**Background**

Our robot cells change tools automatically. The master plate on the wrist exists and holds all the driven locking parts. We need its passive partner: the tool plate of a robotic tool changer, which stays bolted to each tool.

**Goals**
- Carry 25 kg, 56.5 Nm of tilt and 78 Nm of twist, under the master's 2,314 N locking pull, through hundreds of changes a day.
- Worn locking surfaces and electrical parts can each be replaced separately.
- Eight separate 7 bar air lines to 1/8 NPT fittings, 10 mm² free with fittings in.
- Fourteen lines, 3 A at 50 V, to a 14-pole M16 plug (IEC 61076-2-106).
- Five more lines (common, 1, 2, 4, 8) report a tool number, 0 to 9, set by hand and readable from outside.
- Plates can be lined up by eye for teaching.
- Room to bolt on a second electrical unit.
- Contacts covered until first use.

**Constraints**

Master, from its axis and coupling face (0° right, 90° rear):
- Diameter 90 mm. Its collar enters a 37 mm bore, 15 mm deep. Balls spread to 41 mm against a 45° cone that starts 1.9 mm down.
- Two tapered pins for 4.5 mm holes, radius 24.5 mm, at 5° and 180°, reaching 10 mm down.
- Eight rubber bushings, radius 37.5 mm, at 15° and 35° either side of 0° and 180°, for 60° seats 9 mm wide.
- Nineteen sprung probes, 28 N together, centred 44.5 mm rearward: one central, six at radius 3.8 mm, twelve at 7.6 mm. They meet contacts 1.1 mm down.

Others:
- Tools fit the holes and pilot of ISO 9409-1-63-4-M6.
- At most 25 mm thick, 85 mm from axis to rear without plug, 0.45 kg.
- −29 to 66 °C, dust, coolant splashes; a 300 N hand on the plug.
- 1,000 a year, mid-priced; reliability outranks small savings.
- We have CNC machining, sheet metal, printing and assembly; suppliers cast, mould, heat-treat, plate, and make rubber and circuit boards.

The designer's answer:

**What holds the joint shut**

The locking pull has to keep the two faces together under tilt. The plate would tip over its nearest edge. The 25 kg hangs on it, and the eight air seats at 7 bar push the faces apart with 8 × 63.6 × 0.7 = 356 N, so the net pull is 2,314 − 245 − 356 = 1,713 N. If that edge is 34.6 mm from the axis, the pull holds 1,713 × 0.0346 = 59 Nm. The probes, 28 N at 79 mm from the edge, take off 2 Nm, which leaves 57 Nm against 56.5 Nm asked. So a side of the disc cut flat right across at 35 mm, with a 0.4 mm chamfer, holds on paper only: some 16 N of push from the squeezed rubber bushings would let the faces part. I therefore cut only pockets 37.4 mm wide into the disc. The rim beside them carries at 40 mm from the axis, which gives 1,713 × 0.040 − 28 × 0.0845 = 66 Nm.

The balls press on small spots, hundreds of times a day. A cone cut straight into aluminium would dent, and a hard anodic skin is too thin to support a ball. A plate all in hardened steel would last, but the body holds about 70 cm³ of metal, which is 0.54 kg in steel before anything is added. I therefore make the body in 7075-T6 aluminium, 90 mm across and 22 mm thick, and let a ring of 440C stainless at 58 HRC into its face. The ring also holds the alignment holes, so both wearing surfaces are replaced together.

**Fixing the ring**

The ring is 7 mm high in a 7.1 mm deep seat, so the master lands on the body and not on the ring. Aluminium shrinks more than steel: from 20 to −29 °C the 59 mm seat closes by 49 × 59 × 13.3e-6 = 0.038 mm on the ring. I give it 0.04 mm of play.

Screws from above would put their threads in aluminium. From below, four M4 × 16 screws of class 12.9 thread 6.1 mm into the steel, and the face stays clear. If the tilt all passes through the screws, the worst one carries 2,314/4 + 245/4 + 56,500/(2 × 24.5) = 1,793 N. Over 8.78 mm² that is 204 MPa, about a fifth of proof stress. But the pull comes and goes with every change, so the screws need enough preload that the ring never lifts. The price is that the heads lie in slots that break the tool's pilot bore for 5 of its 6 mm depth, and the tool must come off before the ring can be changed.

Twist enters through the master's pins, 78,000/49 = 1,590 N on each hole. One 4 mm dowel at the same 24.5 mm radius passes it to the body. Ignoring friction under the screws, it takes 78,000/24.5 = 3,180 N: 253 MPa of shear in the hardened pin and about 145 MPa of mean bearing in the body, which yields at about 500 MPa. The pressure is higher at the mouth of the hole.

**Eight ports around a tool pattern**

Each air seat leads into a 6 mm axial hole, which meets a radial 1/8 NPT port 7 mm above the tool face. The outer ports run towards the tool's M6 holes. Drilled 10 mm deep, they leave 1.1 mm of metal; one more millimetre would leave about 0.2 mm. So 10 mm it is, with 9 mm of taper thread, cut by a short-lead tap and checked with an L1 plug gauge, which may not go in past flush.

A fitting goes in 4.1 mm by hand and 2.8 mm more in three turns, 6.9 mm in all. The axial hole spans 4.5 to 10.5 mm from the rim, so the fitting covers 2.4 mm of it and 17.7 mm² stays open. A fitting that screws in a turn deeper leaves about 12 mm², where a 5 mm hole would keep only about 8, short of the 10 asked. A second turn would leave only about 7 mm², hence the limit on the gauge. The price of the wider hole is a shorter cone for the bushing to seal on, 2.6 mm deep instead of 3.5 mm. Neighbouring ports are about 3 mm apart at the nearest.

**Where the contacts can go**

Between ring seat and rim there are 15.5 mm of face, and the contact field is 17.2 mm across its heads. It can't lie in the body, so it gets its own module, which also makes it replaceable. Bolted to a flat at 35 mm, the module would have the contact centre 9.5 mm behind its front face, too little for a wiring room of 10.1 mm radius. I mill a pocket back to 31 mm. That leaves 3.4 mm of housing wall in front of the wiring room, and 1.5 mm of body between pocket and ring seat, so I go no deeper.

The pocket on the opposite side is as wide, but its floor stays at 35 mm. It has the same two M3 threads, 31.5 mm apart, for a second unit, which can be no wider than the first. Its contacts would be centred 48.5 mm from the axis.

The housing is milled from 6061-T6. A hand on the plug, close to the socket's end, gives 300 × 43.5 = 13,050 Nmm about its lower edge. The two M3 × 35 screws are 11 mm above that edge, so each takes 593 N, or 118 MPa. Pushed upwards, the plug tips the housing over its upper edge, only 9 mm from the screws: 725 N each, or 144 MPa.

**Nineteen contacts at 3.8 mm pitch**

Heads of 2 mm leave 1.8 mm between them. Dirty surroundings at 50 V call for about 1.7 mm of creepage on a plastic with a tracking index of 400 or more, so the block is such a grade of glass-filled PBT. The contacts are gold-plated brass, knurled and pressed in. Epoxy seals them below.

The block's flange rests on metal, so the probes' 28 N never loads its two M2 screws. An O-ring squeezed radially by 20 percent seals it without clamping force. The heads stand on a raised boss, 0.1 mm under the housing's top, and the recess round them drains to the right.

The 14-pole socket is bought. Stock flanges are square; mine is 27 × 20 mm to fit a 20 mm high module, so it is a special order. An O-ring lies under it.

**Setting the tool number**

Soldered links would mean opening the wiring. Four small slide switches would allow codes above 9. A ten-position coded rotary switch gives exactly the numbers wanted, and its detent holds them. It sits on a small FR4 board on the module's left side, under a clear polycarbonate window. Shoulder screws stop on the housing, so the gasket is always squeezed from 2.5 to 2 mm however hard they are tightened.

**Making and assembling it**

At 1,000 a year, body and ring are turned and then milled and drilled. The ring is tapped before hardening and ground after it. The contacts are turned. Block, window and a TPE dust cap are moulded, as small simple tools pay at this number. The gasket is laser-cut, which needs no tool.

The dowel is pressed in first, then the ring is seated and screwed. Contacts go into the block and are potted. Wires are soldered to socket and board on the bench and led out through the housing's open top. Board, window and socket are screwed on, and the free ends are soldered to the block. The block is turned over, the spare wire coils beneath it, and it is screwed down. The module goes into its pocket and the cap on top.

**Check against the brief**

- Locking pull, 25 kg and twist: not shown yet. The mean stresses are low, but the ring screws' torque and fatigue and the peak pressure at the dowel must be worked out before release. Tilt: 66 Nm with all eight lines at 7 bar, against 56.5 Nm asked; met if the master's face also reaches 40 mm from the axis beside both pockets, which must be checked before the body is released. The bushings' push, of which the free pocket allows about 240 N in all, is still to be measured.
- Hundreds of changes a day: cone and contact life to be tested.
- Separate replacement: met; the ring needs the tool off.
- Air: eight separate lines, met; 17.7 mm² free at three turns past hand tight and about 12 mm² at one turn deeper, met in every port that passes the L1 gauge. Sealing at 7 bar, on the shortened cones, is to be tested. Only 1.9 mm of metal lies under each port thread near the rim, so an overtightened fitting is the risk there; it stays open until a torque limit for the fittings is worked out.
- Fourteen lines, 3 A at 50 V: met by socket rating and creepage; warming to be tested.
- Tool number 0 to 9, set by hand and read through the window: met. Changing it means taking off two screws.
- Lining up by eye: met, with two notches in the rim.
- Second unit: met, no wider than the first and with contacts 4 mm further out.
- Contacts covered: met until the cap comes off. In service they are open and need wiping.
- Master's interfaces: met in the sizes given; diameter 90 mm, cone from 1.9 mm and contact heads 1.1 mm down. The probes' angles aren't given; mine, in steps from 0°, must be compared with the master before the block's mould is ordered.
- Tool pattern: holes and pilot met, with the pilot broken by four slots. The rim is 90 mm, not the standard's 80 mm.
- Thickness: 22 mm of 25, met. Rear reach: 31 + 35.5 + 8 = 74.5 mm of 85, met.
- Mass: about 0.36 kg of 0.45, met.
- Hand on the plug: 144 MPa of 970 MPa proof stress at the module screws with the load at the socket's end; met once their torque is set to keep the housing from slipping. Further out on the plug the lever grows; that, and the socket's own flange, are to be tested.
- −29 to 66 °C: the ring's fit in its seat is met, but not on the dowel. In the tightest seat, cold moves the pin 24.5 × 49 × 13.3e-6 = 0.016 mm inwards, and its hole in the ring gives 0.01 mm; that hole must become a short radial slot. Seals to be tested. Dust and splashes: to be tested.
- Mid price: not costed. The special socket flange and the ground ring are the items to watch.

design.py (build123d, millimetres) builds the pieces and their assembly, and ends with product, the parts list, where each made piece names the folder of its shop programs. Its other words: bodies: what moves as one, the first standing still; joins: how the copies of a body hold; joints: a tree, each at 0 in the pose drawn; after: joints that move first; holds_by: the pair that keeps a setting, or hand, or load; loose: taken away before the rest moves; order: each copy with the way it comes from, and how far; show: about six seconds of the product at work; stands: false if it is held, hung or bolted down; mounted: what a wall, door or bench holds; comes_out: pulls right out; window: a spring in windows of both bodies; part_of: the larger machine; in_place: wound, tied or threaded where it sits; carries: the load of its use; yearly: how many are made in a year; spec: the ratings, loads, sizes and flows of such a product; harnesses: wires and cables with their ends, holds and runs, cut to length; tolerances: datums, sizes and fits that matter, by piece.

FILE: design.py
"""Tool plate of a robotic tool changer: eight air lines, and a 19-contact module with a tool number switch."""
from math import cos, radians, sin, tan

from build123d import *


# Threads: major diameter, pitch, tap drill
M1_6, M2, M2_5, M3, M4, M6 = (1.6, 0.35, 1.25), (2, 0.4, 1.6), (2.5, 0.45, 2.05), (3, 0.5, 2.5), (4, 0.7, 3.3), (6, 1, 5)
NPT, NPT_TAPER = (10.24, 0.941, 8.7), 16  # 1/8-27 NPT, ASME B1.20.1: its major diameter at the mouth narrows by 1 in 16
M1_6_CLEAR, M2_CLEAR, M2_5_CLEAR, M3_CLEAR, M4_CLEAR = 1.9, 2.4, 2.9, 3.4, 4.5
EDGE = 0.4  # broken edges
PLAY = 0.2  # on each side of a piece that lies in a pocket

# Body
BODY_D, BODY_H = 90, 22
FLAT_Y, POCKET_Y, RIM_Y = 35, 31, 40  # free pocket in front, module pocket behind, and the rim beside them that carries tilt
BORE_D, BORE_TOP = 37, 8
CHAMBER_D, CHAMBER_Z = 42.5, 10  # room for the master's collar and balls
AIR_R, AIR_D, SEAT_D, SEAT_ANGLE = 37.5, 6, 9, 60  # cones for the master's rubber bushings
AIR_ANGLES = [side + a for side in (0, 180) for a in (-35, -15, 15, 35)]
PORT_Z = 7
PORT_THREAD, PORT_DEPTH, PORT_POINT, PORT_SINK = 9, 10, 140, 10.8  # full thread for a wrench-tight fitting, clear of the tool's screws
NOTCH_ANGLES, NOTCH_R, NOTCH_W, NOTCH_DEPTH = (-47, 43), 42, 2.5, 5.5  # sighting notches
MOUNT_PITCH, MOUNT_Z, MOUNT_SINK = 31.5, 12, 3.8  # one pattern in both pockets
MOUNT_THREAD, MOUNT_DEPTH = 7, 7.8
# Tool face, with the holes and pilot of ISO 9409-1-63-4-M6
TOOL_R, TOOL_ANGLES, TOOL_THREAD, TOOL_DEPTH = 31.5, (45, 135, 225, 315), 10, 12.5
PILOT_D, PILOT_DEPTH = 40, 6
TOOL_PIN_D, TOOL_PIN_DEPTH, PIN_DRILL, PIN_DRILL_DEPTH = 6, 8, 5.8, 8.6

# Race
RACE_D, RACE_H, RACE_EDGE = 59, 7, 0.2
RACE_PLAY, RACE_SUNK = 0.04, 0.1  # sunk, so that the master seats on the body
LIP_D, LIP_H, LEAD_IN = 37, 1.8, 0.5
RELIEF_D = 41.5
CONE_H = (RELIEF_D - LIP_D) / 2  # the locking balls bear on this cone, ground to height within 0.02 over a gauge ball
RACE_Z = BODY_H - RACE_SUNK - RACE_H
HOLE_R = 24.5
SCREW_ANGLES, ALIGN_ANGLES, DOWEL_ANGLE = (60, 150, 240, 330), (5, 180), 270  # the master fits one way only
ALIGN_D, ALIGN_SINK = 4.5, 5
DOWEL_D = 4.01  # 4 m6
DOWEL_L, DOWEL_Z = 12, 9
DOWEL_DRILL, DOWEL_PRESS, DOWEL_SLIP = 3.8, 3.99, 4.03  # pressed down to a shoulder in the body, a slip fit in the race
HEAD_SLOT, HEAD_DEPTH = 8, 5  # the screw heads lie in slots that open into the pilot
PIN_ROOM_D, PIN_ROOM = 4.9, 4  # in the body, for the tips of the master's pins

# Module; y counts from the face that lies against the body, z from the tool face
MODULE_W, MODULE_L = 37, 35.5
MODULE_Z, MODULE_H = 1, 20  # set back from the tool face, with window and socket flange
MODULE_TOP, SIDE_Z = MODULE_Z + MODULE_H, MODULE_Z + MODULE_H / 2
MOUNT_GRIP, HEAD_ROOM = 29.5, 6
CONTACT_Y, CAVITY_D, FLOOR = 13.5, 20.2, 2.5  # wiring room
RECESS_W, RECESS_R, BLOCK_Z, DRAIN_W = 24, 2.5, 17.5, 14  # seat of the contact block, drained to the right
RING_ID, RING_CORD, GLAND_D, GLAND_H = 20, 1.5, 22.4, 2
BLOCK_T, KEY_L, SPIGOT_H, BOSS_D, BOSS_H = 1.5, 2, 2.5, 20, 3
BLOCK_HOLES = [(-9.5, -9.5), (9.5, 9.5)]
M2_THREAD, M2_DEPTH = 4.5, 5.2  # for block and window
POTTING_D, POTTING_T = 17.6, 1.5  # seals the contacts' knurls
CONTACT_PITCH = 3.8  # leaves 1.8 of creepage between the heads, for 50 V at pollution degree 3
CONTACT_HOLE, CONTACT_D, CONTACT_L = 1.6, 1.61, 7.5  # knurled, pressed in to the head
CONTACT_HEAD_D, CONTACT_HEAD_H, CONTACT_EDGE, CUP_D, CUP_DEPTH = 2, 0.4, 0.1, 0.9, 2
CAP_T = BODY_H - MODULE_TOP  # the module's plain top is a dust cap for transport and storage
SKIRT_H, SKIRT_GRIP, VENT_W = 1.8, 0.3, 1.5
DRAFT, ROOT_R = 1, 0.6  # of the mouldings

# Flange socket; its coupling is M16 x 0.75 to IEC 61076-2-106
FLANGE_W, FLANGE_T, FLANGE_R = 27, 2, 2.5
FLANGE_HOLES = [(x, y) for y in (-6, 6) for x in (-11, 11)]
COLLAR_D, COLLAR_H, SHELL_D, SOCKET_H = 16.8, 2.5, 16, 8  # the screw heads stand no higher than the collar, clear of the plug's ring
SEAL_ID, SEAL_CORD, SEAL_SEAT_D, SEAL_SEAT_H = 13, 1, 15.2, 0.8  # O-ring under the flange
INSERT_D, INSERT_L, LUG_L, SOCKET_BORE, SOCKET_DEPTH = 12, 2.5, 2.5, 12.5, 9
PASSAGE_AT, PASSAGE_D, PASSAGE_DEPTH = (0, -1.5), 9, 14  # for its wires, under the block's seal
FLANGE_THREAD, FLANGE_DEPTH = 5, 5.8

# Window and tool number board
WINDOW_L, WINDOW_T, WINDOW_R, WINDOW_CLEAR = 24, 4, 1.5, 3.3
WINDOW_Y = MODULE_L - WINDOW_L / 2
WINDOW_HOLES = [(-9, -7), (9, 7)]  # below and above the module's screw
WINDOW_GASKET_T, WINDOW_GAP = 2.5, 2  # free, and squeezed when the screws' shoulders seat on the housing
SHOULDER_D, SHOULDER_L, STUD_L = 3, WINDOW_GAP + WINDOW_T, 3.8
HOLLOW = 2
BOARD_AT, BOARD_L, BOARD_W, BOARD_CORNER, BOARD_R, BOARD_T = (3, 0), 14, 16, 6.5, 2, 1
BOARD_HOLES, BOARD_THREAD, BOARD_DEPTH = [(-5, -6), (-5, 6)], 3.8, 4.5
PADS_AT, PAD_PITCH = (1.5, -5.6), 1.5
SLOT_L, SLOT_W, SLOT_DEPTH = 8.8, 4, 12  # behind the wire pads
SWITCH_SIZE, ROTOR_D, ROTOR_Z = (7.1, 7.3, 2.5), 4, 1.2

UP = (Align.CENTER, Align.CENTER, Align.MIN)
DOWN = (Align.CENTER, Align.CENTER, Align.MAX)
REAR = Plane((0, MODULE_L, SIDE_Z), x_dir=(-1, 0, 0), z_dir=(0, 1, 0))
LEFT = Plane((-MODULE_W / 2, WINDOW_Y, SIDE_Z), x_dir=(0, -1, 0), z_dir=(-1, 0, 0))
BOARD_SEAT = Plane(LEFT.location * Pos(BOARD_AT))


def polar(r, angles):
    return [(r * cos(radians(a)), r * sin(radians(a))) for a in angles]


MOUNT_X = (-MOUNT_PITCH / 2, MOUNT_PITCH / 2)
# Fourteen contacts go to the socket and five to the switch
LINE_CONTACTS = polar(2 * CONTACT_PITCH, range(-90, 91, 30)) + polar(CONTACT_PITCH, range(0, 360, 60)) + [(0, 0)]
CODE_CONTACTS = polar(2 * CONTACT_PITCH, range(120, 241, 30))
CODE_NETS = ["ID4", "ID1", "COM", "ID2", "ID8"]
SOCKET_PINS = polar(4, range(0, 360, 36)) + polar(1.6, range(45, 360, 90))


def drilled(d, depth, size=0, length=0, angle=118):
    """A blind hole down from z = 0 with the drill's point, tapped or reamed to a size over a length."""
    with BuildPart() as hole:
        Cylinder(d / 2, depth, align=DOWN)
        with Locations((0, 0, -depth)):
            Cone(0, d / 2, d / 2 / tan(radians(angle / 2)), align=DOWN)
        if size:
            Cylinder(size / 2, length, align=DOWN)
    return hole.part


def tapped(size, thread, depth):
    return drilled(size[2], depth, size[0], thread)


def pipe_port():
    """A chamfered taper thread down from z = 0, in a drilled hole."""
    with BuildPart() as port:
        add(drilled(NPT[2], PORT_DEPTH, angle=PORT_POINT))
        Cone((NPT[0] - PORT_THREAD / NPT_TAPER) / 2, NPT[0] / 2, PORT_THREAD, align=DOWN)
        Cone(NPT[2] / 2, PORT_SINK / 2, (PORT_SINK - NPT[2]) / 2, align=DOWN)
    return port.part


def make_body():
    with BuildPart() as body:
        with BuildSketch():
            Circle(BODY_D / 2)
        extrude(amount=BODY_H)
        chamfer(body.edges().filter_by(Plane.XY), EDGE)
        with BuildSketch(Plane.XZ):  # pilot, bore, chamber and race seat
            Polygon((0, 0), (PILOT_D / 2 + EDGE, 0), (PILOT_D / 2, EDGE), (PILOT_D / 2, PILOT_DEPTH), (BORE_D / 2, PILOT_DEPTH),
                    (BORE_D / 2, BORE_TOP), (CHAMBER_D / 2, CHAMBER_Z), (CHAMBER_D / 2, RACE_Z), (RACE_D / 2, RACE_Z),
                    (RACE_D / 2, BODY_H - EDGE), (RACE_D / 2 + EDGE, BODY_H), (0, BODY_H), align=None)
        revolve(axis=Axis.Z, mode=Mode.SUBTRACT)
        with Locations((0, POCKET_Y + MODULE_L / 2), (0, -FLAT_Y - MODULE_L / 2)):
            Box(MODULE_W + 2 * PLAY, MODULE_L, BODY_H, align=UP, mode=Mode.SUBTRACT)
        with BuildSketch(Plane.XY.offset(BODY_H)):
            for rim, end in zip(polar(BODY_D / 2, NOTCH_ANGLES), polar(NOTCH_R, NOTCH_ANGLES)):
                SlotCenterPoint(rim, end, NOTCH_W)
        extrude(amount=-NOTCH_DEPTH, mode=Mode.SUBTRACT)
        # air passages
        with Locations((0, 0, BODY_H)), Locations(*polar(AIR_R, AIR_ANGLES)):
            CounterSinkHole(AIR_D / 2, SEAT_D / 2, BODY_H - PORT_Z, SEAT_ANGLE)
            add(drilled(AIR_D, BODY_H - PORT_Z), mode=Mode.SUBTRACT)
        with Locations(*[Rot(Z=a) * Pos(BODY_D / 2, 0, PORT_Z) * Rot(Y=90) for a in AIR_ANGLES]):
            add(pipe_port(), mode=Mode.SUBTRACT)
        # holes under the race
        with Locations(*polar(HOLE_R, SCREW_ANGLES)):
            Hole(M4_CLEAR / 2)
        with BuildSketch():
            for mouth, end in zip(polar(PILOT_D / 2, SCREW_ANGLES), polar(HOLE_R, SCREW_ANGLES)):
                SlotCenterPoint(mouth, end, HEAD_SLOT)
        extrude(amount=HEAD_DEPTH, mode=Mode.SUBTRACT)
        with Locations((0, 0, RACE_Z)), Locations(*polar(HOLE_R, [DOWEL_ANGLE])):
            CounterBoreHole(DOWEL_DRILL / 2, DOWEL_PRESS / 2, RACE_Z - DOWEL_Z)
        with Locations((0, 0, RACE_Z)), Locations(*polar(HOLE_R, ALIGN_ANGLES)):
            add(drilled(PIN_ROOM_D, PIN_ROOM), mode=Mode.SUBTRACT)
        # tool face
        with Locations(*polar(TOOL_R, TOOL_ANGLES)), Locations(Rot(X=180)):
            add(tapped(M6, TOOL_THREAD, TOOL_DEPTH), mode=Mode.SUBTRACT)
        with Locations(Pos(TOOL_R, 0) * Rot(X=180)):
            add(drilled(PIN_DRILL, PIN_DRILL_DEPTH, TOOL_PIN_D, TOOL_PIN_DEPTH), mode=Mode.SUBTRACT)
        # module flats
        with Locations(*[Pos(x, y, MOUNT_Z) * Rot(X=turn) for y, turn in ((-FLAT_Y, 90), (POCKET_Y, -90)) for x in MOUNT_X]):
            add(tapped(M3, MOUNT_THREAD, MOUNT_DEPTH), mode=Mode.SUBTRACT)
            CounterSinkHole(M3[0] / 2, MOUNT_SINK / 2, MOUNT_THREAD, 90)
    return body.part


def make_race():
    rim = (RACE_D - RACE_PLAY) / 2
    with BuildPart() as race:
        with BuildSketch(Plane.XZ):
            Polygon((RELIEF_D / 2, 0), (rim - LEAD_IN, 0), (rim, LEAD_IN), (rim, RACE_H - RACE_EDGE), (rim - RACE_EDGE, RACE_H),
                    (LIP_D / 2 + LEAD_IN, RACE_H), (LIP_D / 2, RACE_H - LEAD_IN), (LIP_D / 2, RACE_H - LIP_H),
                    (RELIEF_D / 2, RACE_H - LIP_H - CONE_H), align=None)
        revolve(axis=Axis.Z)
        with Locations(*polar(HOLE_R, SCREW_ANGLES)):
            Hole(M4[0] / 2)
        with Locations(*polar(HOLE_R, [DOWEL_ANGLE])):
            Hole(DOWEL_SLIP / 2)
        with Locations((0, 0, RACE_H)), Locations(*polar(HOLE_R, ALIGN_ANGLES)):
            CounterSinkHole(ALIGN_D / 2, ALIGN_SINK / 2, counter_sink_angle=90)
    return race.part


def make_housing():
    with BuildPart() as housing:
        with Locations((0, MODULE_L / 2, SIDE_Z)):
            Box(MODULE_W, MODULE_L, MODULE_H)
        # seat of the contact block; its drain also lets a finger under the dust cap
        with BuildSketch(Plane.XY.offset(BLOCK_Z)), Locations((0, CONTACT_Y)):
            RectangleRounded(RECESS_W, RECESS_W, RECESS_R)
            Rectangle(MODULE_W / 2, DRAIN_W, align=(Align.MIN, Align.CENTER))
        extrude(amount=MODULE_TOP - BLOCK_Z, mode=Mode.SUBTRACT)
        # wiring room
        with Locations((0, CONTACT_Y, BLOCK_Z)):
            CounterBoreHole(CAVITY_D / 2, GLAND_D / 2, GLAND_H, BLOCK_Z - FLOOR)
            CounterSinkHole(GLAND_D / 2, GLAND_D / 2 + EDGE, GLAND_H, 90)  # lead-in for the O-ring
            with Locations(*BLOCK_HOLES):
                add(tapped(M2, M2_THREAD, M2_DEPTH), mode=Mode.SUBTRACT)
        # socket
        with Locations(REAR):
            CounterBoreHole(SOCKET_BORE / 2, SEAL_SEAT_D / 2, SEAL_SEAT_H, SOCKET_DEPTH)
            with Locations(PASSAGE_AT):
                Hole(PASSAGE_D / 2, PASSAGE_DEPTH)
            with Locations(*FLANGE_HOLES):
                add(tapped(M2_5, FLANGE_THREAD, FLANGE_DEPTH), mode=Mode.SUBTRACT)
        # module screws, their heads sunk in the rear edges
        with Locations(*[Pos(x, 0, MOUNT_Z) * Rot(X=90) for x in MOUNT_X]):
            Hole(M3_CLEAR / 2)
        with BuildSketch(Plane.XZ.offset(-MODULE_L)), Locations((0, MOUNT_Z)), GridLocations(MODULE_W, 0, 2, 1):
            SlotCenterToCenter(MODULE_W - MOUNT_PITCH, HEAD_ROOM)
        extrude(amount=MODULE_L - MOUNT_GRIP, mode=Mode.SUBTRACT)
        # wire slot, board screws and window screws
        with BuildSketch(BOARD_SEAT), Locations(PADS_AT):
            SlotOverall(SLOT_L, SLOT_W)
        extrude(amount=-SLOT_DEPTH, mode=Mode.SUBTRACT)
        with Locations(BOARD_SEAT), Locations(*BOARD_HOLES):
            add(tapped(M1_6, BOARD_THREAD, BOARD_DEPTH), mode=Mode.SUBTRACT)
        with Locations(LEFT), Locations(*WINDOW_HOLES):
            add(tapped(M2, M2_THREAD, M2_DEPTH), mode=Mode.SUBTRACT)
    return housing.part


def make_contact_block():
    """The master's pins press its flange onto the housing. The contacts lie on a raised boss that sheds liquid and is wiped flat."""
    side = RECESS_W - 2 * PLAY
    with BuildPart() as block:
        with BuildSketch():
            RectangleRounded(side, side, RECESS_R - PLAY)
            Rectangle(side / 2 + KEY_L, DRAIN_W - 2 * PLAY, align=(Align.MIN, Align.CENTER))  # keys it in the drain
        extrude(amount=BLOCK_T)
        Cylinder(BOSS_D / 2, BOSS_H, align=UP)
        Cylinder(RING_ID / 2, SPIGOT_H, align=DOWN)
        ends = block.edges().sort_by(Axis.Z)
        chamfer([ends[0], ends[-1]], PLAY)
        Cylinder(POTTING_D / 2, SPIGOT_H, align=DOWN, mode=Mode.SUBTRACT)
        with Locations(*LINE_CONTACTS, *CODE_CONTACTS):
            Hole(CONTACT_HOLE / 2)
        with Locations(*BLOCK_HOLES):
            Hole(M2_CLEAR / 2)
    return block.part


def make_contact():
    with BuildPart() as contact:
        Cylinder(CONTACT_HEAD_D / 2, CONTACT_HEAD_H, align=UP)
        chamfer(contact.edges().sort_by(Axis.Z)[-1], CONTACT_EDGE)
        Cylinder(CONTACT_D / 2, CONTACT_L - EDGE, align=DOWN)
        with Locations(Pos(Z=-CONTACT_L) * Rot(X=180)):  # lead-in and solder cup
            Cone(CONTACT_D / 2, CONTACT_D / 2 - CONTACT_EDGE, EDGE, align=DOWN)
            add(drilled(CUP_D, CUP_DEPTH), mode=Mode.SUBTRACT)
    return contact.part


def make_potting():
    with BuildPart() as potting:
        Cylinder(POTTING_D / 2, POTTING_T, align=UP)
        with Locations(*LINE_CONTACTS, *CODE_CONTACTS):
            Hole(CONTACT_D / 2)
    return potting.part


def board_outline():
    with BuildSketch() as outline:
        Rectangle(BOARD_L, BOARD_W)
        chamfer(outline.vertices().group_by(Axis.X)[-1].sort_by(Axis.Y)[-1], BOARD_CORNER)  # clear of the upper window screw
        fillet(outline.vertices(), BOARD_R)
    return outline.sketch


def make_window_gasket():
    """It sits snugly round the board, and stays there when the window is off."""
    with BuildPart() as gasket:
        with BuildSketch():
            RectangleRounded(WINDOW_L, MODULE_H, WINDOW_R)
            with Locations(BOARD_AT):
                add(board_outline(), mode=Mode.SUBTRACT)
            with Locations(*WINDOW_HOLES):
                Circle(WINDOW_CLEAR / 2, mode=Mode.SUBTRACT)
            with Locations((-WINDOW_L / 2, MOUNT_Z - SIDE_Z)):  # the head of the module's screw passes here
                Rectangle(2 * (MODULE_L - MOUNT_GRIP), HEAD_ROOM, mode=Mode.SUBTRACT)
        extrude(amount=WINDOW_GASKET_T)
    return gasket.part


def make_window():
    """Only the gasket presses it against the heads of its shoulder screws."""
    with BuildPart() as window:
        with BuildSketch():
            RectangleRounded(WINDOW_L, MODULE_H, WINDOW_R)
        extrude(amount=WINDOW_T, taper=DRAFT)
        with BuildSketch(), Locations(BOARD_AT):
            add(board_outline())
        extrude(amount=HOLLOW, taper=DRAFT, mode=Mode.SUBTRACT)
        fillet(window.edges(Select.LAST).group_by(Axis.Z)[-1], ROOT_R)
        with Locations(*WINDOW_HOLES):
            Hole(WINDOW_CLEAR / 2)
    return window.part


def make_dust_cap():
    """It is peeled off before the tool goes into service. Its skirt grips the block's boss, and a slit lets the air out."""
    bore = (BOSS_D - SKIRT_GRIP) / 2
    with BuildPart() as cap:
        with Locations((0, (MODULE_L + PLAY) / 2 - CONTACT_Y)):
            Box(MODULE_W, MODULE_L - PLAY, CAP_T, align=UP)
        Cylinder(bore + CAP_T, SKIRT_H, align=DOWN)
        Cylinder(bore, SKIRT_H, align=DOWN, mode=Mode.SUBTRACT)
        chamfer(cap.edges().group_by(Axis.Z)[0], PLAY)
        Box(VENT_W, BOSS_D, SKIRT_H, align=(Align.CENTER, Align.MIN, Align.MAX), mode=Mode.SUBTRACT)
    return cap.part


def make_board():
    with BuildPart() as board:
        extrude(board_outline(), BOARD_T)
        with Locations(*BOARD_HOLES):
            Hole(M1_6_CLEAR / 2)
    return board.part


# Bought parts
def make_socket():
    with BuildPart() as socket:
        with BuildSketch():
            RectangleRounded(FLANGE_W, MODULE_H, FLANGE_R)
            with Locations(*FLANGE_HOLES):
                Circle(M2_5_CLEAR / 2, mode=Mode.SUBTRACT)
            with Locations(*[(x, MOUNT_Z - SIDE_Z) for x in MOUNT_X]):  # the heads of the module's screws pass here
                Circle(HEAD_ROOM / 2, mode=Mode.SUBTRACT)
        extrude(amount=FLANGE_T)
        Cylinder(COLLAR_D / 2, FLANGE_T + COLLAR_H, align=UP)
        Cylinder(SHELL_D / 2, SOCKET_H, align=UP)
        chamfer(socket.edges().sort_by(Axis.Z)[-1], EDGE)
        Cylinder(INSERT_D / 2, INSERT_L, align=DOWN)
        with BuildSketch(Plane.XY.offset(SOCKET_H)):  # keyed groove for the plug's sleeve, holes for its pins
            Circle(INSERT_D / 2 + 1)
            Circle(INSERT_D / 2, mode=Mode.SUBTRACT)
            with Locations((0, -INSERT_D / 2)):
                Rectangle(2, 3, mode=Mode.SUBTRACT)
            with Locations(*SOCKET_PINS):
                Circle(0.5)
        extrude(amount=FLANGE_T - SOCKET_H, mode=Mode.SUBTRACT)
        with Locations(*SOCKET_PINS):  # solder lugs
            Cylinder(0.6, INSERT_L + LUG_L, align=DOWN)
    return socket.part


def make_switch():
    with BuildPart() as switch:
        Box(*SWITCH_SIZE, align=UP)
        with Locations((0, 0, ROTOR_Z)):
            Cylinder(ROTOR_D / 2, SWITCH_SIZE[2], align=UP, mode=Mode.SUBTRACT)
    return switch.part


def make_switch_rotor():
    height = SWITCH_SIZE[2] - ROTOR_Z
    with BuildPart() as rotor:
        Cylinder(ROTOR_D / 2 - 0.03, height, align=UP)
        with Locations((0, 0.3, height)):  # screwdriver slot
            Box(0.6, 2.6, 0.7, align=DOWN, mode=Mode.SUBTRACT)
    return rotor.part


def make_cap_screw(d, length, head, key):  # ISO 4762
    with BuildPart() as screw:
        Cylinder(head / 2, d, align=UP)
        Cylinder(d / 2, length, align=DOWN)
        ends = screw.edges().sort_by(Axis.Z)
        chamfer([ends[0], ends[-1]], d / 10)
        with BuildSketch(Plane.XY.offset(d)):
            RegularPolygon(key / 2, 6, major_radius=False)
        extrude(amount=-d / 2, mode=Mode.SUBTRACT)
    return screw.part


def make_pan_screw(d, length, head, height):  # ISO 7045
    with BuildPart() as screw:
        Cylinder(head / 2, height, align=UP)
        fillet(screw.edges().sort_by(Axis.Z)[-1], height / 2)
        Cylinder(d / 2, length, align=DOWN)
        with Locations((0, 0, height)), PolarLocations(0, 2, angular_range=180):
            Box(d, d / 4, d / 2, align=DOWN, mode=Mode.SUBTRACT)
    return screw.part


def make_window_screw(head=5, height=2, key=2):  # precision shoulder screw
    with BuildPart() as screw:
        Cylinder(M2[0] / 2, STUD_L, align=DOWN)
        Cylinder(SHOULDER_D / 2, SHOULDER_L, align=UP)
        with Locations((0, 0, SHOULDER_L)):
            Cylinder(head / 2, height, align=UP)
        chamfer(screw.edges().sort_by(Axis.Z)[-1], EDGE)
        with BuildSketch(Plane.XY.offset(SHOULDER_L + height)):
            RegularPolygon(key / 2, 6, major_radius=False)
        extrude(amount=-0.7 * height, mode=Mode.SUBTRACT)
    return screw.part


def make_dowel():  # ISO 8734
    with BuildPart() as dowel:
        Cylinder(DOWEL_D / 2, DOWEL_L, align=UP)
        chamfer(dowel.edges().filter_by(GeomType.CIRCLE), EDGE)
    return dowel.part


def make_o_ring(bore, cord):
    with BuildPart() as ring:
        Torus((bore + cord) / 2, cord / 2)
    return ring.part


AT_MODULE = Pos(0, POCKET_Y, 0)
AT_BLOCK = AT_MODULE * Pos(0, CONTACT_Y, BLOCK_Z)
AT_SOCKET = AT_MODULE * REAR.location
AT_LEFT = AT_MODULE * LEFT.location
AT_BOARD = AT_MODULE * BOARD_SEAT.location
AT_WINDOW = AT_LEFT * Pos(Z=WINDOW_GAP)

if __name__ == "__main__":
    race_screw, module_screw, socket_screw = make_cap_screw(4, 16, 7, 3), make_cap_screw(3, 35, 5.5, 2.5), make_cap_screw(2.5, 6, 4.5, 2)
    block_screw, board_screw = make_pan_screw(2, 5, 4, 1.6), make_pan_screw(1.6, 4, 3.2, 1.3)
    contact, window_screw = make_contact(), make_window_screw()
    assembly = Compound(children=[
        make_body(),  # Body-1
        Pos(Z=RACE_Z) * make_race(),  # Race-1
        Rot(Z=DOWEL_ANGLE) * Pos(HOLE_R, 0, DOWEL_Z) * make_dowel(),  # Dowel-1
        *[Pos(x, y, HEAD_DEPTH) * Rot(X=180) * race_screw for x, y in polar(HOLE_R, SCREW_ANGLES)],  # Race screw, thread lock
        AT_MODULE * make_housing(),  # Housing-1
        *[AT_MODULE * Pos(x, MOUNT_GRIP, MOUNT_Z) * Rot(X=-90) * module_screw for x in MOUNT_X],  # Module screw, thread lock
        AT_BLOCK * make_contact_block(),  # Contact block-1
        AT_BLOCK * Pos(Z=-GLAND_H / 2) * make_o_ring(RING_ID, RING_CORD),  # O-ring-1
        *[AT_BLOCK * Pos(x, y, BOSS_H) * contact for x, y in LINE_CONTACTS + CODE_CONTACTS],  # Contact
        AT_BLOCK * Pos(Z=-POTTING_T) * make_potting(),  # Potting-1
        *[AT_BLOCK * Pos(x, y, BLOCK_T) * block_screw for x, y in BLOCK_HOLES],  # Block screw, nylon patch
        AT_SOCKET * Pos(Z=-SEAL_SEAT_H / 2) * make_o_ring(SEAL_ID, SEAL_CORD),  # Socket O-ring-1
        AT_SOCKET * make_socket(),  # Socket-1
        *[AT_SOCKET * Pos(x, y, FLANGE_T) * socket_screw for x, y in FLANGE_HOLES],  # Socket screw, thread lock
        AT_BOARD * make_board(),  # Board-1
        AT_BOARD * Pos(Z=BOARD_T) * make_switch(),  # Switch-1
        AT_BOARD * Pos(Z=BOARD_T + ROTOR_Z) * make_switch_rotor(),  # Switch rotor-1
        *[AT_BOARD * Pos(x, y, BOARD_T) * board_screw for x, y in BOARD_HOLES],  # Board screw, nylon patch
        AT_LEFT * Pos(Z=(WINDOW_GAP - WINDOW_GASKET_T) / 2) * make_window_gasket(),  # Window gasket-1
        AT_WINDOW * make_window(),  # Window-1
        *[AT_LEFT * Pos(x, y) * window_screw for x, y in WINDOW_HOLES],  # Window screw, nylon patch
        AT_MODULE * Pos(0, CONTACT_Y, MODULE_TOP) * make_dust_cap(),  # Dust cap-1
    ])


def copies(name, count):
    return [f"{name}-{n + 1}" for n in range(count)]


def point(place, x=0, y=0, z=0):
    return list((place * Pos(x, y, z)).position)


def soldered(copy, place, pins, z, out):
    """A harness end of solder cups."""
    cups = [point(place, x, y, z) for x, y in pins]
    return {"on": copy, "by": "solder", "at": [sum(c) / len(cups) for c in zip(*cups)], "out": out,
            "pins": {str(n + 1): cup for n, cup in enumerate(cups)}}


CODED_SWITCH = "rotary coded switch, BCD, 10 positions with detent, 7 mm SMD, 50 V 0.1 A"
ABOVE, BELOW, BEHIND, AHEAD, BESIDE = [0, 0, 1], [0, 0, -1], [0, 1, 0], [0, -1, 0], [-1, 0, 0]
UNSCREWED = dict.fromkeys(("screw 1", "screw 2"), 360 * 27 / M2[1])  # free after 3.8 mm, then drawn out by hand

product = {
    "name": "Robotic tool changer tool plate with 19-contact module",
    "yearly": 1000,
    "part_of": "robot tool changer",
    "stands": False,
    "mounted": ["Body-1"],  # bolted to the tool, and carried with it by the master plate
    "pieces": {
        "Body": {"folder": "body", "material": "aluminium 7075-T6", "finish": "#e8b422 anodised aluminium"},
        "Race": {"folder": "race", "material": "stainless steel 440C", "finish": "stainless steel"},
        "Housing": {"folder": "housing", "material": "aluminium 6061-T6", "finish": "black anodised aluminium"},
        "Contact block": {"folder": "contact_block", "material": "PBT-GF30 V0", "finish": "black plastic"},  # CTI 400 or more
        "Contact": {"folder": "contact", "material": "brass C360", "finish": "gold"},  # hard gold on nickel
        "Potting": {"folder": "potting", "material": "cast epoxy", "finish": "black plastic"},
        "Window gasket": {"folder": "window_gasket", "material": "rubber NBR", "finish": "black rubber"},  # 40 Shore A
        "Window": {"folder": "window", "material": "PC", "finish": "clear"},
        "Dust cap": {"folder": "dust_cap", "material": "TPE", "finish": "#383834 plastic"},
        "Board": {"folder": "board", "material": "FR4", "finish": "green plastic"},
        # Only its shell is zinc, and its oblong flange is made to order, as stock flanges are square
        "Socket": {"bought": "circular flange socket M16, IEC 61076-2-106, 14 poles, solder lugs, 60 V 3 A, flange 27 x 20 to order",
                   "material": "zinc", "finish": "nickel", "grams": 15,
                   "threads": [{"male": True, "d": SHELL_D, "pitch": 0.75, "from": [0, 0, SOCKET_H], "to": [0, 0, FLANGE_T + COLLAR_H]}]},
        "Switch": {"bought": CODED_SWITCH, "material": "PPS-GF40", "finish": "grey plastic", "grams": 0.25},
        "Switch rotor": {"bought": CODED_SWITCH, "material": "PPS-GF40", "finish": "white plastic", "grams": 0.05},
        # The cap screws are class 12.9, and their blue is a zinc flake coat, not paint
        "Race screw, thread lock": {"bought": "ISO4762 M4x16", "finish": "#5f8796 paint"},
        "Module screw, thread lock": {"bought": "ISO4762 M3x35", "finish": "#5f8796 paint"},
        "Socket screw, thread lock": {"bought": "ISO4762 M2.5x6", "finish": "#5f8796 paint"},
        "Window screw, nylon patch": {"bought": "shoulder screw 3 x 6, M2, stainless", "material": "stainless steel 303",
                                      "finish": "stainless steel", "grams": 0.7,
                                      "threads": [{"male": True, "d": M2[0], "pitch": M2[1], "from": [0, 0, 0], "to": [0, 0, -STUD_L]}]},
        "Block screw, nylon patch": {"bought": "ISO7045 M2x5", "finish": "stainless steel"},  # 0.1 Nm; the block's seal is radial and needs no clamp
        "Board screw, nylon patch": {"bought": "ISO7045 M1.6x4", "finish": "stainless steel"},
        "Dowel": {"bought": "hardened dowel pin 4 m6 x 12, steel, ISO 8734", "material": "hardened steel, 60 HRC",
                  "finish": "ground steel", "grams": 1.18},
        "O-ring": {"bought": "ORING 20x1.5", "material": "rubber NBR"},
        "Socket O-ring": {"bought": "ORING 13x1", "material": "rubber NBR"},
    },
    "bodies": {"plate": ["Body-1"], "cap": ["Dust cap-1"], "rotor": ["Switch rotor-1"], "window": ["Window-1"],
               "screw 1": ["Window screw, nylon patch-1"], "screw 2": ["Window screw, nylon patch-2"]},
    "joins": [["Dowel-1", "Body-1", "press"], ["Switch-1", "Board-1", "solder"], ["Potting-1", "Contact block-1", "glue"],
              *[[name, "Contact block-1", "press"] for name in copies("Contact", 19)]],  # by a knurl that is cut but not drawn
    "joints": [
        {"name": "cap", "type": "slide", "on": "plate", "moves": "cap", "at": point(AT_MODULE, 0, CONTACT_Y, MODULE_TOP), "axis": ABOVE,
         "range": [0, 35], "loose": True, "holds_by": ["Dust cap-1", "Housing-1"]},
        *[{"name": name, "type": "screw", "on": "plate", "moves": name, "at": point(AT_LEFT, x, y), "axis": BESIDE, "pitch": M2[1],
           "range": [0, angle], "comes_out": True} for (name, angle), (x, y) in zip(UNSCREWED.items(), WINDOW_HOLES)],
        {"name": "window", "type": "slide", "on": "plate", "moves": "window", "at": point(AT_WINDOW), "axis": BESIDE,
         "range": [0, 15], "comes_out": True, "after": UNSCREWED},
        {"name": "tool number", "type": "hinge", "on": "plate", "moves": "rotor", "at": point(AT_BOARD, z=BOARD_T + ROTOR_Z), "axis": BESIDE,
         "holds_by": ["Switch-1", "Switch rotor-1"], "after": {**UNSCREWED, "window": 15}},
    ],
    # The wires are soldered to socket and board on the bench and led out through the open top. There they are soldered to the
    # block, which lies cups up beside the opening; the spare length then coils in the wiring room.
    "harnesses": [
        {"name": "Lines", "after": "Socket screw, thread lock-1",
         "ends": {"block": soldered("Contact block-1", AT_BLOCK, LINE_CONTACTS, BOSS_H - CONTACT_L, BELOW),
                  "socket": soldered("Socket-1", AT_SOCKET, SOCKET_PINS, -INSERT_L - LUG_L, AHEAD)},
         "runs": [["block", 40, *[point(AT_BLOCK, x, y, -11) for x, y in polar(6.5, (270, 210, 150))], "socket"]],
         "wires": [[f"LINE{n}", f"block.{n}", f"socket.{n}", "AWG22 PTFE white", 3] for n in range(1, 15)]},
        {"name": "Tool number", "after": "@switch",
         "ends": {"block": soldered("Contact block-1", AT_BLOCK, CODE_CONTACTS, BOSS_H - CONTACT_L, BELOW),
                  "board": {"board": "Board-1", "ref": "J1", "out": [1, 0, 0]}},
         "runs": [{"via": ["block", 45, *[point(AT_BLOCK, x, y, -13) for x, y in polar(6, (300, 0, 60))], "board"], "cover": "sleeve"}],
         "wires": [[net, f"block.{n}", f"board.{n}", "AWG28 PTFE blue", 0.1] for n, net in enumerate(CODE_NETS, 1)]},
    ],
    "order": [
        {"put": ["Body-1"]},
        {"put": ["Dowel-1"], "from": ABOVE, "travel": 20},
        {"put": ["Race-1"], "from": ABOVE, "travel": 20},
        {"put": copies("Race screw, thread lock", 4), "from": BELOW, "travel": 25},
        {"group": "contacts", "steps": [
            {"put": ["Contact block-1"]},
            {"put": copies("Contact", 19), "from": ABOVE, "travel": 10},
            {"put": ["Potting-1"], "in_place": "poured"},
            {"put": ["O-ring-1"], "from": BELOW, "travel": 10}]},
        {"group": "switch", "steps": [
            {"put": ["Board-1"]},
            {"put": ["Switch-1", "Switch rotor-1"], "from": BESIDE, "travel": 10}]},
        {"group": "module", "steps": [
            {"put": ["Housing-1"]},
            {"put": ["@switch"], "from": BESIDE, "travel": 10},
            {"put": copies("Board screw, nylon patch", 2), "from": BESIDE, "travel": 10},
            {"put": ["Window gasket-1"], "from": BESIDE, "travel": 10},
            {"put": ["Window-1"], "from": BESIDE, "travel": 10},
            {"put": copies("Window screw, nylon patch", 2), "from": BESIDE, "travel": 15},
            {"put": ["Socket O-ring-1"], "from": BEHIND, "travel": 10},
            {"put": ["Socket-1"], "from": BEHIND, "travel": 15},
            {"put": copies("Socket screw, thread lock", 4), "from": BEHIND, "travel": 15},
            {"put": ["@contacts"], "from": ABOVE, "travel": 10},
            {"put": copies("Block screw, nylon patch", 2), "from": ABOVE, "travel": 10}]},
        {"put": ["@module"], "from": BEHIND, "travel": 30},
        {"put": copies("Module screw, thread lock", 2), "from": BEHIND, "travel": 50},
        {"put": ["Dust cap-1"], "from": ABOVE, "travel": 15},
    ],
    "show": [{"move": UNSCREWED, "seconds": 1}, {"move": {"window": 15}, "seconds": 0.7}, {"move": {"tool number": 252}, "seconds": 1.5},
             {"move": {"window": 0}, "seconds": 0.7}, {"move": dict.fromkeys(UNSCREWED, 0), "seconds": 1}, {"move": {"cap": 35}, "seconds": 1.2}],
    "carries": [{"on": ["Race-1"], "newtons": 2314, "way": ABOVE}],
    "tolerances": {
        "Body": {"general": "ISO 2768-mK", "datums": [[AIR_R, 0, BODY_H], [RACE_D / 2, 0, RACE_Z + RACE_H / 2]],
                 "features": [{"at": [RACE_D / 2, 0, RACE_Z + RACE_H / 2], "size": "H7"},
                              {"at": [0, HOLE_R, RACE_Z], "place": 0.03},
                              {"at": point(Rot(Z=DOWEL_ANGLE), HOLE_R, 0, (DOWEL_Z + RACE_Z) / 2), "size": "JS7", "position": 0.03},
                              {"at": [PILOT_D / 2, 0, PILOT_DEPTH / 2], "size": "H7", "position": 0.05},
                              {"at": [TOOL_R, 0, TOOL_PIN_DEPTH / 2], "size": "H7", "position": 0.05}]},
        "Race": {"general": "ISO 2768-fH", "datums": [[0, HOLE_R, 0], [(RACE_D - RACE_PLAY) / 2, 0, RACE_H / 2]],
                 "features": [{"at": [(RACE_D - RACE_PLAY) / 2, 0, RACE_H / 2], "size": "h6"},
                              {"at": [0, HOLE_R, RACE_H], "place": 0.02},
                              {"at": point(Rot(Z=DOWEL_ANGLE), HOLE_R, 0, RACE_H / 2), "size": "JS7", "position": 0.02},
                              *[{"at": [x, y, RACE_H / 2], "size": "H6", "position": 0.02} for x, y in polar(HOLE_R, ALIGN_ANGLES)]]},
    },
    "spec": {
        "size": [BODY_D, None, BODY_H],
        "volts": 50,
        "celsius": [-29, 66],
        # The tool face has only the holes and pilot of the size 63 flange, not its 80 mm rim
        "mates": [["Body-1", "robot flange 63", [0, 0, 0], BELOW], ["Body-1", "1/8 NPT"], ["Socket-1", "M16x0.75"]],
        "loads": [{"on": "Race-1", "newtons": 2314, "way": ABOVE},  # locking force
                  {"on": "Race-1", "newtons": 56500 / (LIP_D / 2 + RIM_Y), "way": ABOVE, "at": [0, LIP_D / 2, RACE_Z + RACE_H - LIP_H]},  # 56.5 Nm of tilt, as a force
                  *[{"on": "Race-1", "newtons": 78000 / (2 * HOLE_R), "way": way, "at": [x, y, RACE_Z + RACE_H]}
                    for (x, y), way in zip(polar(HOLE_R, ALIGN_ANGLES), (AHEAD, BEHIND))],  # 78 Nm, as the couple of the two pins
                  {"on": "Race-1", "newtons": 25 * 9.81, "way": BEHIND},  # 25 kg of payload, wrist level
                  {"on": "Socket-1", "newtons": 300, "way": BELOW},  # a hand leaning on the plug
                  {"in": "Body-1", "bar": 7}],
        "flows": [{"of": "air", "bar": 7, "in": point(Rot(Z=a), AIR_R, 0, BODY_H - 1), "out": point(Rot(Z=a), BODY_D / 2 - 1, 0, PORT_Z), "bore": 4}
                  for a in AIR_ANGLES],
    },
}
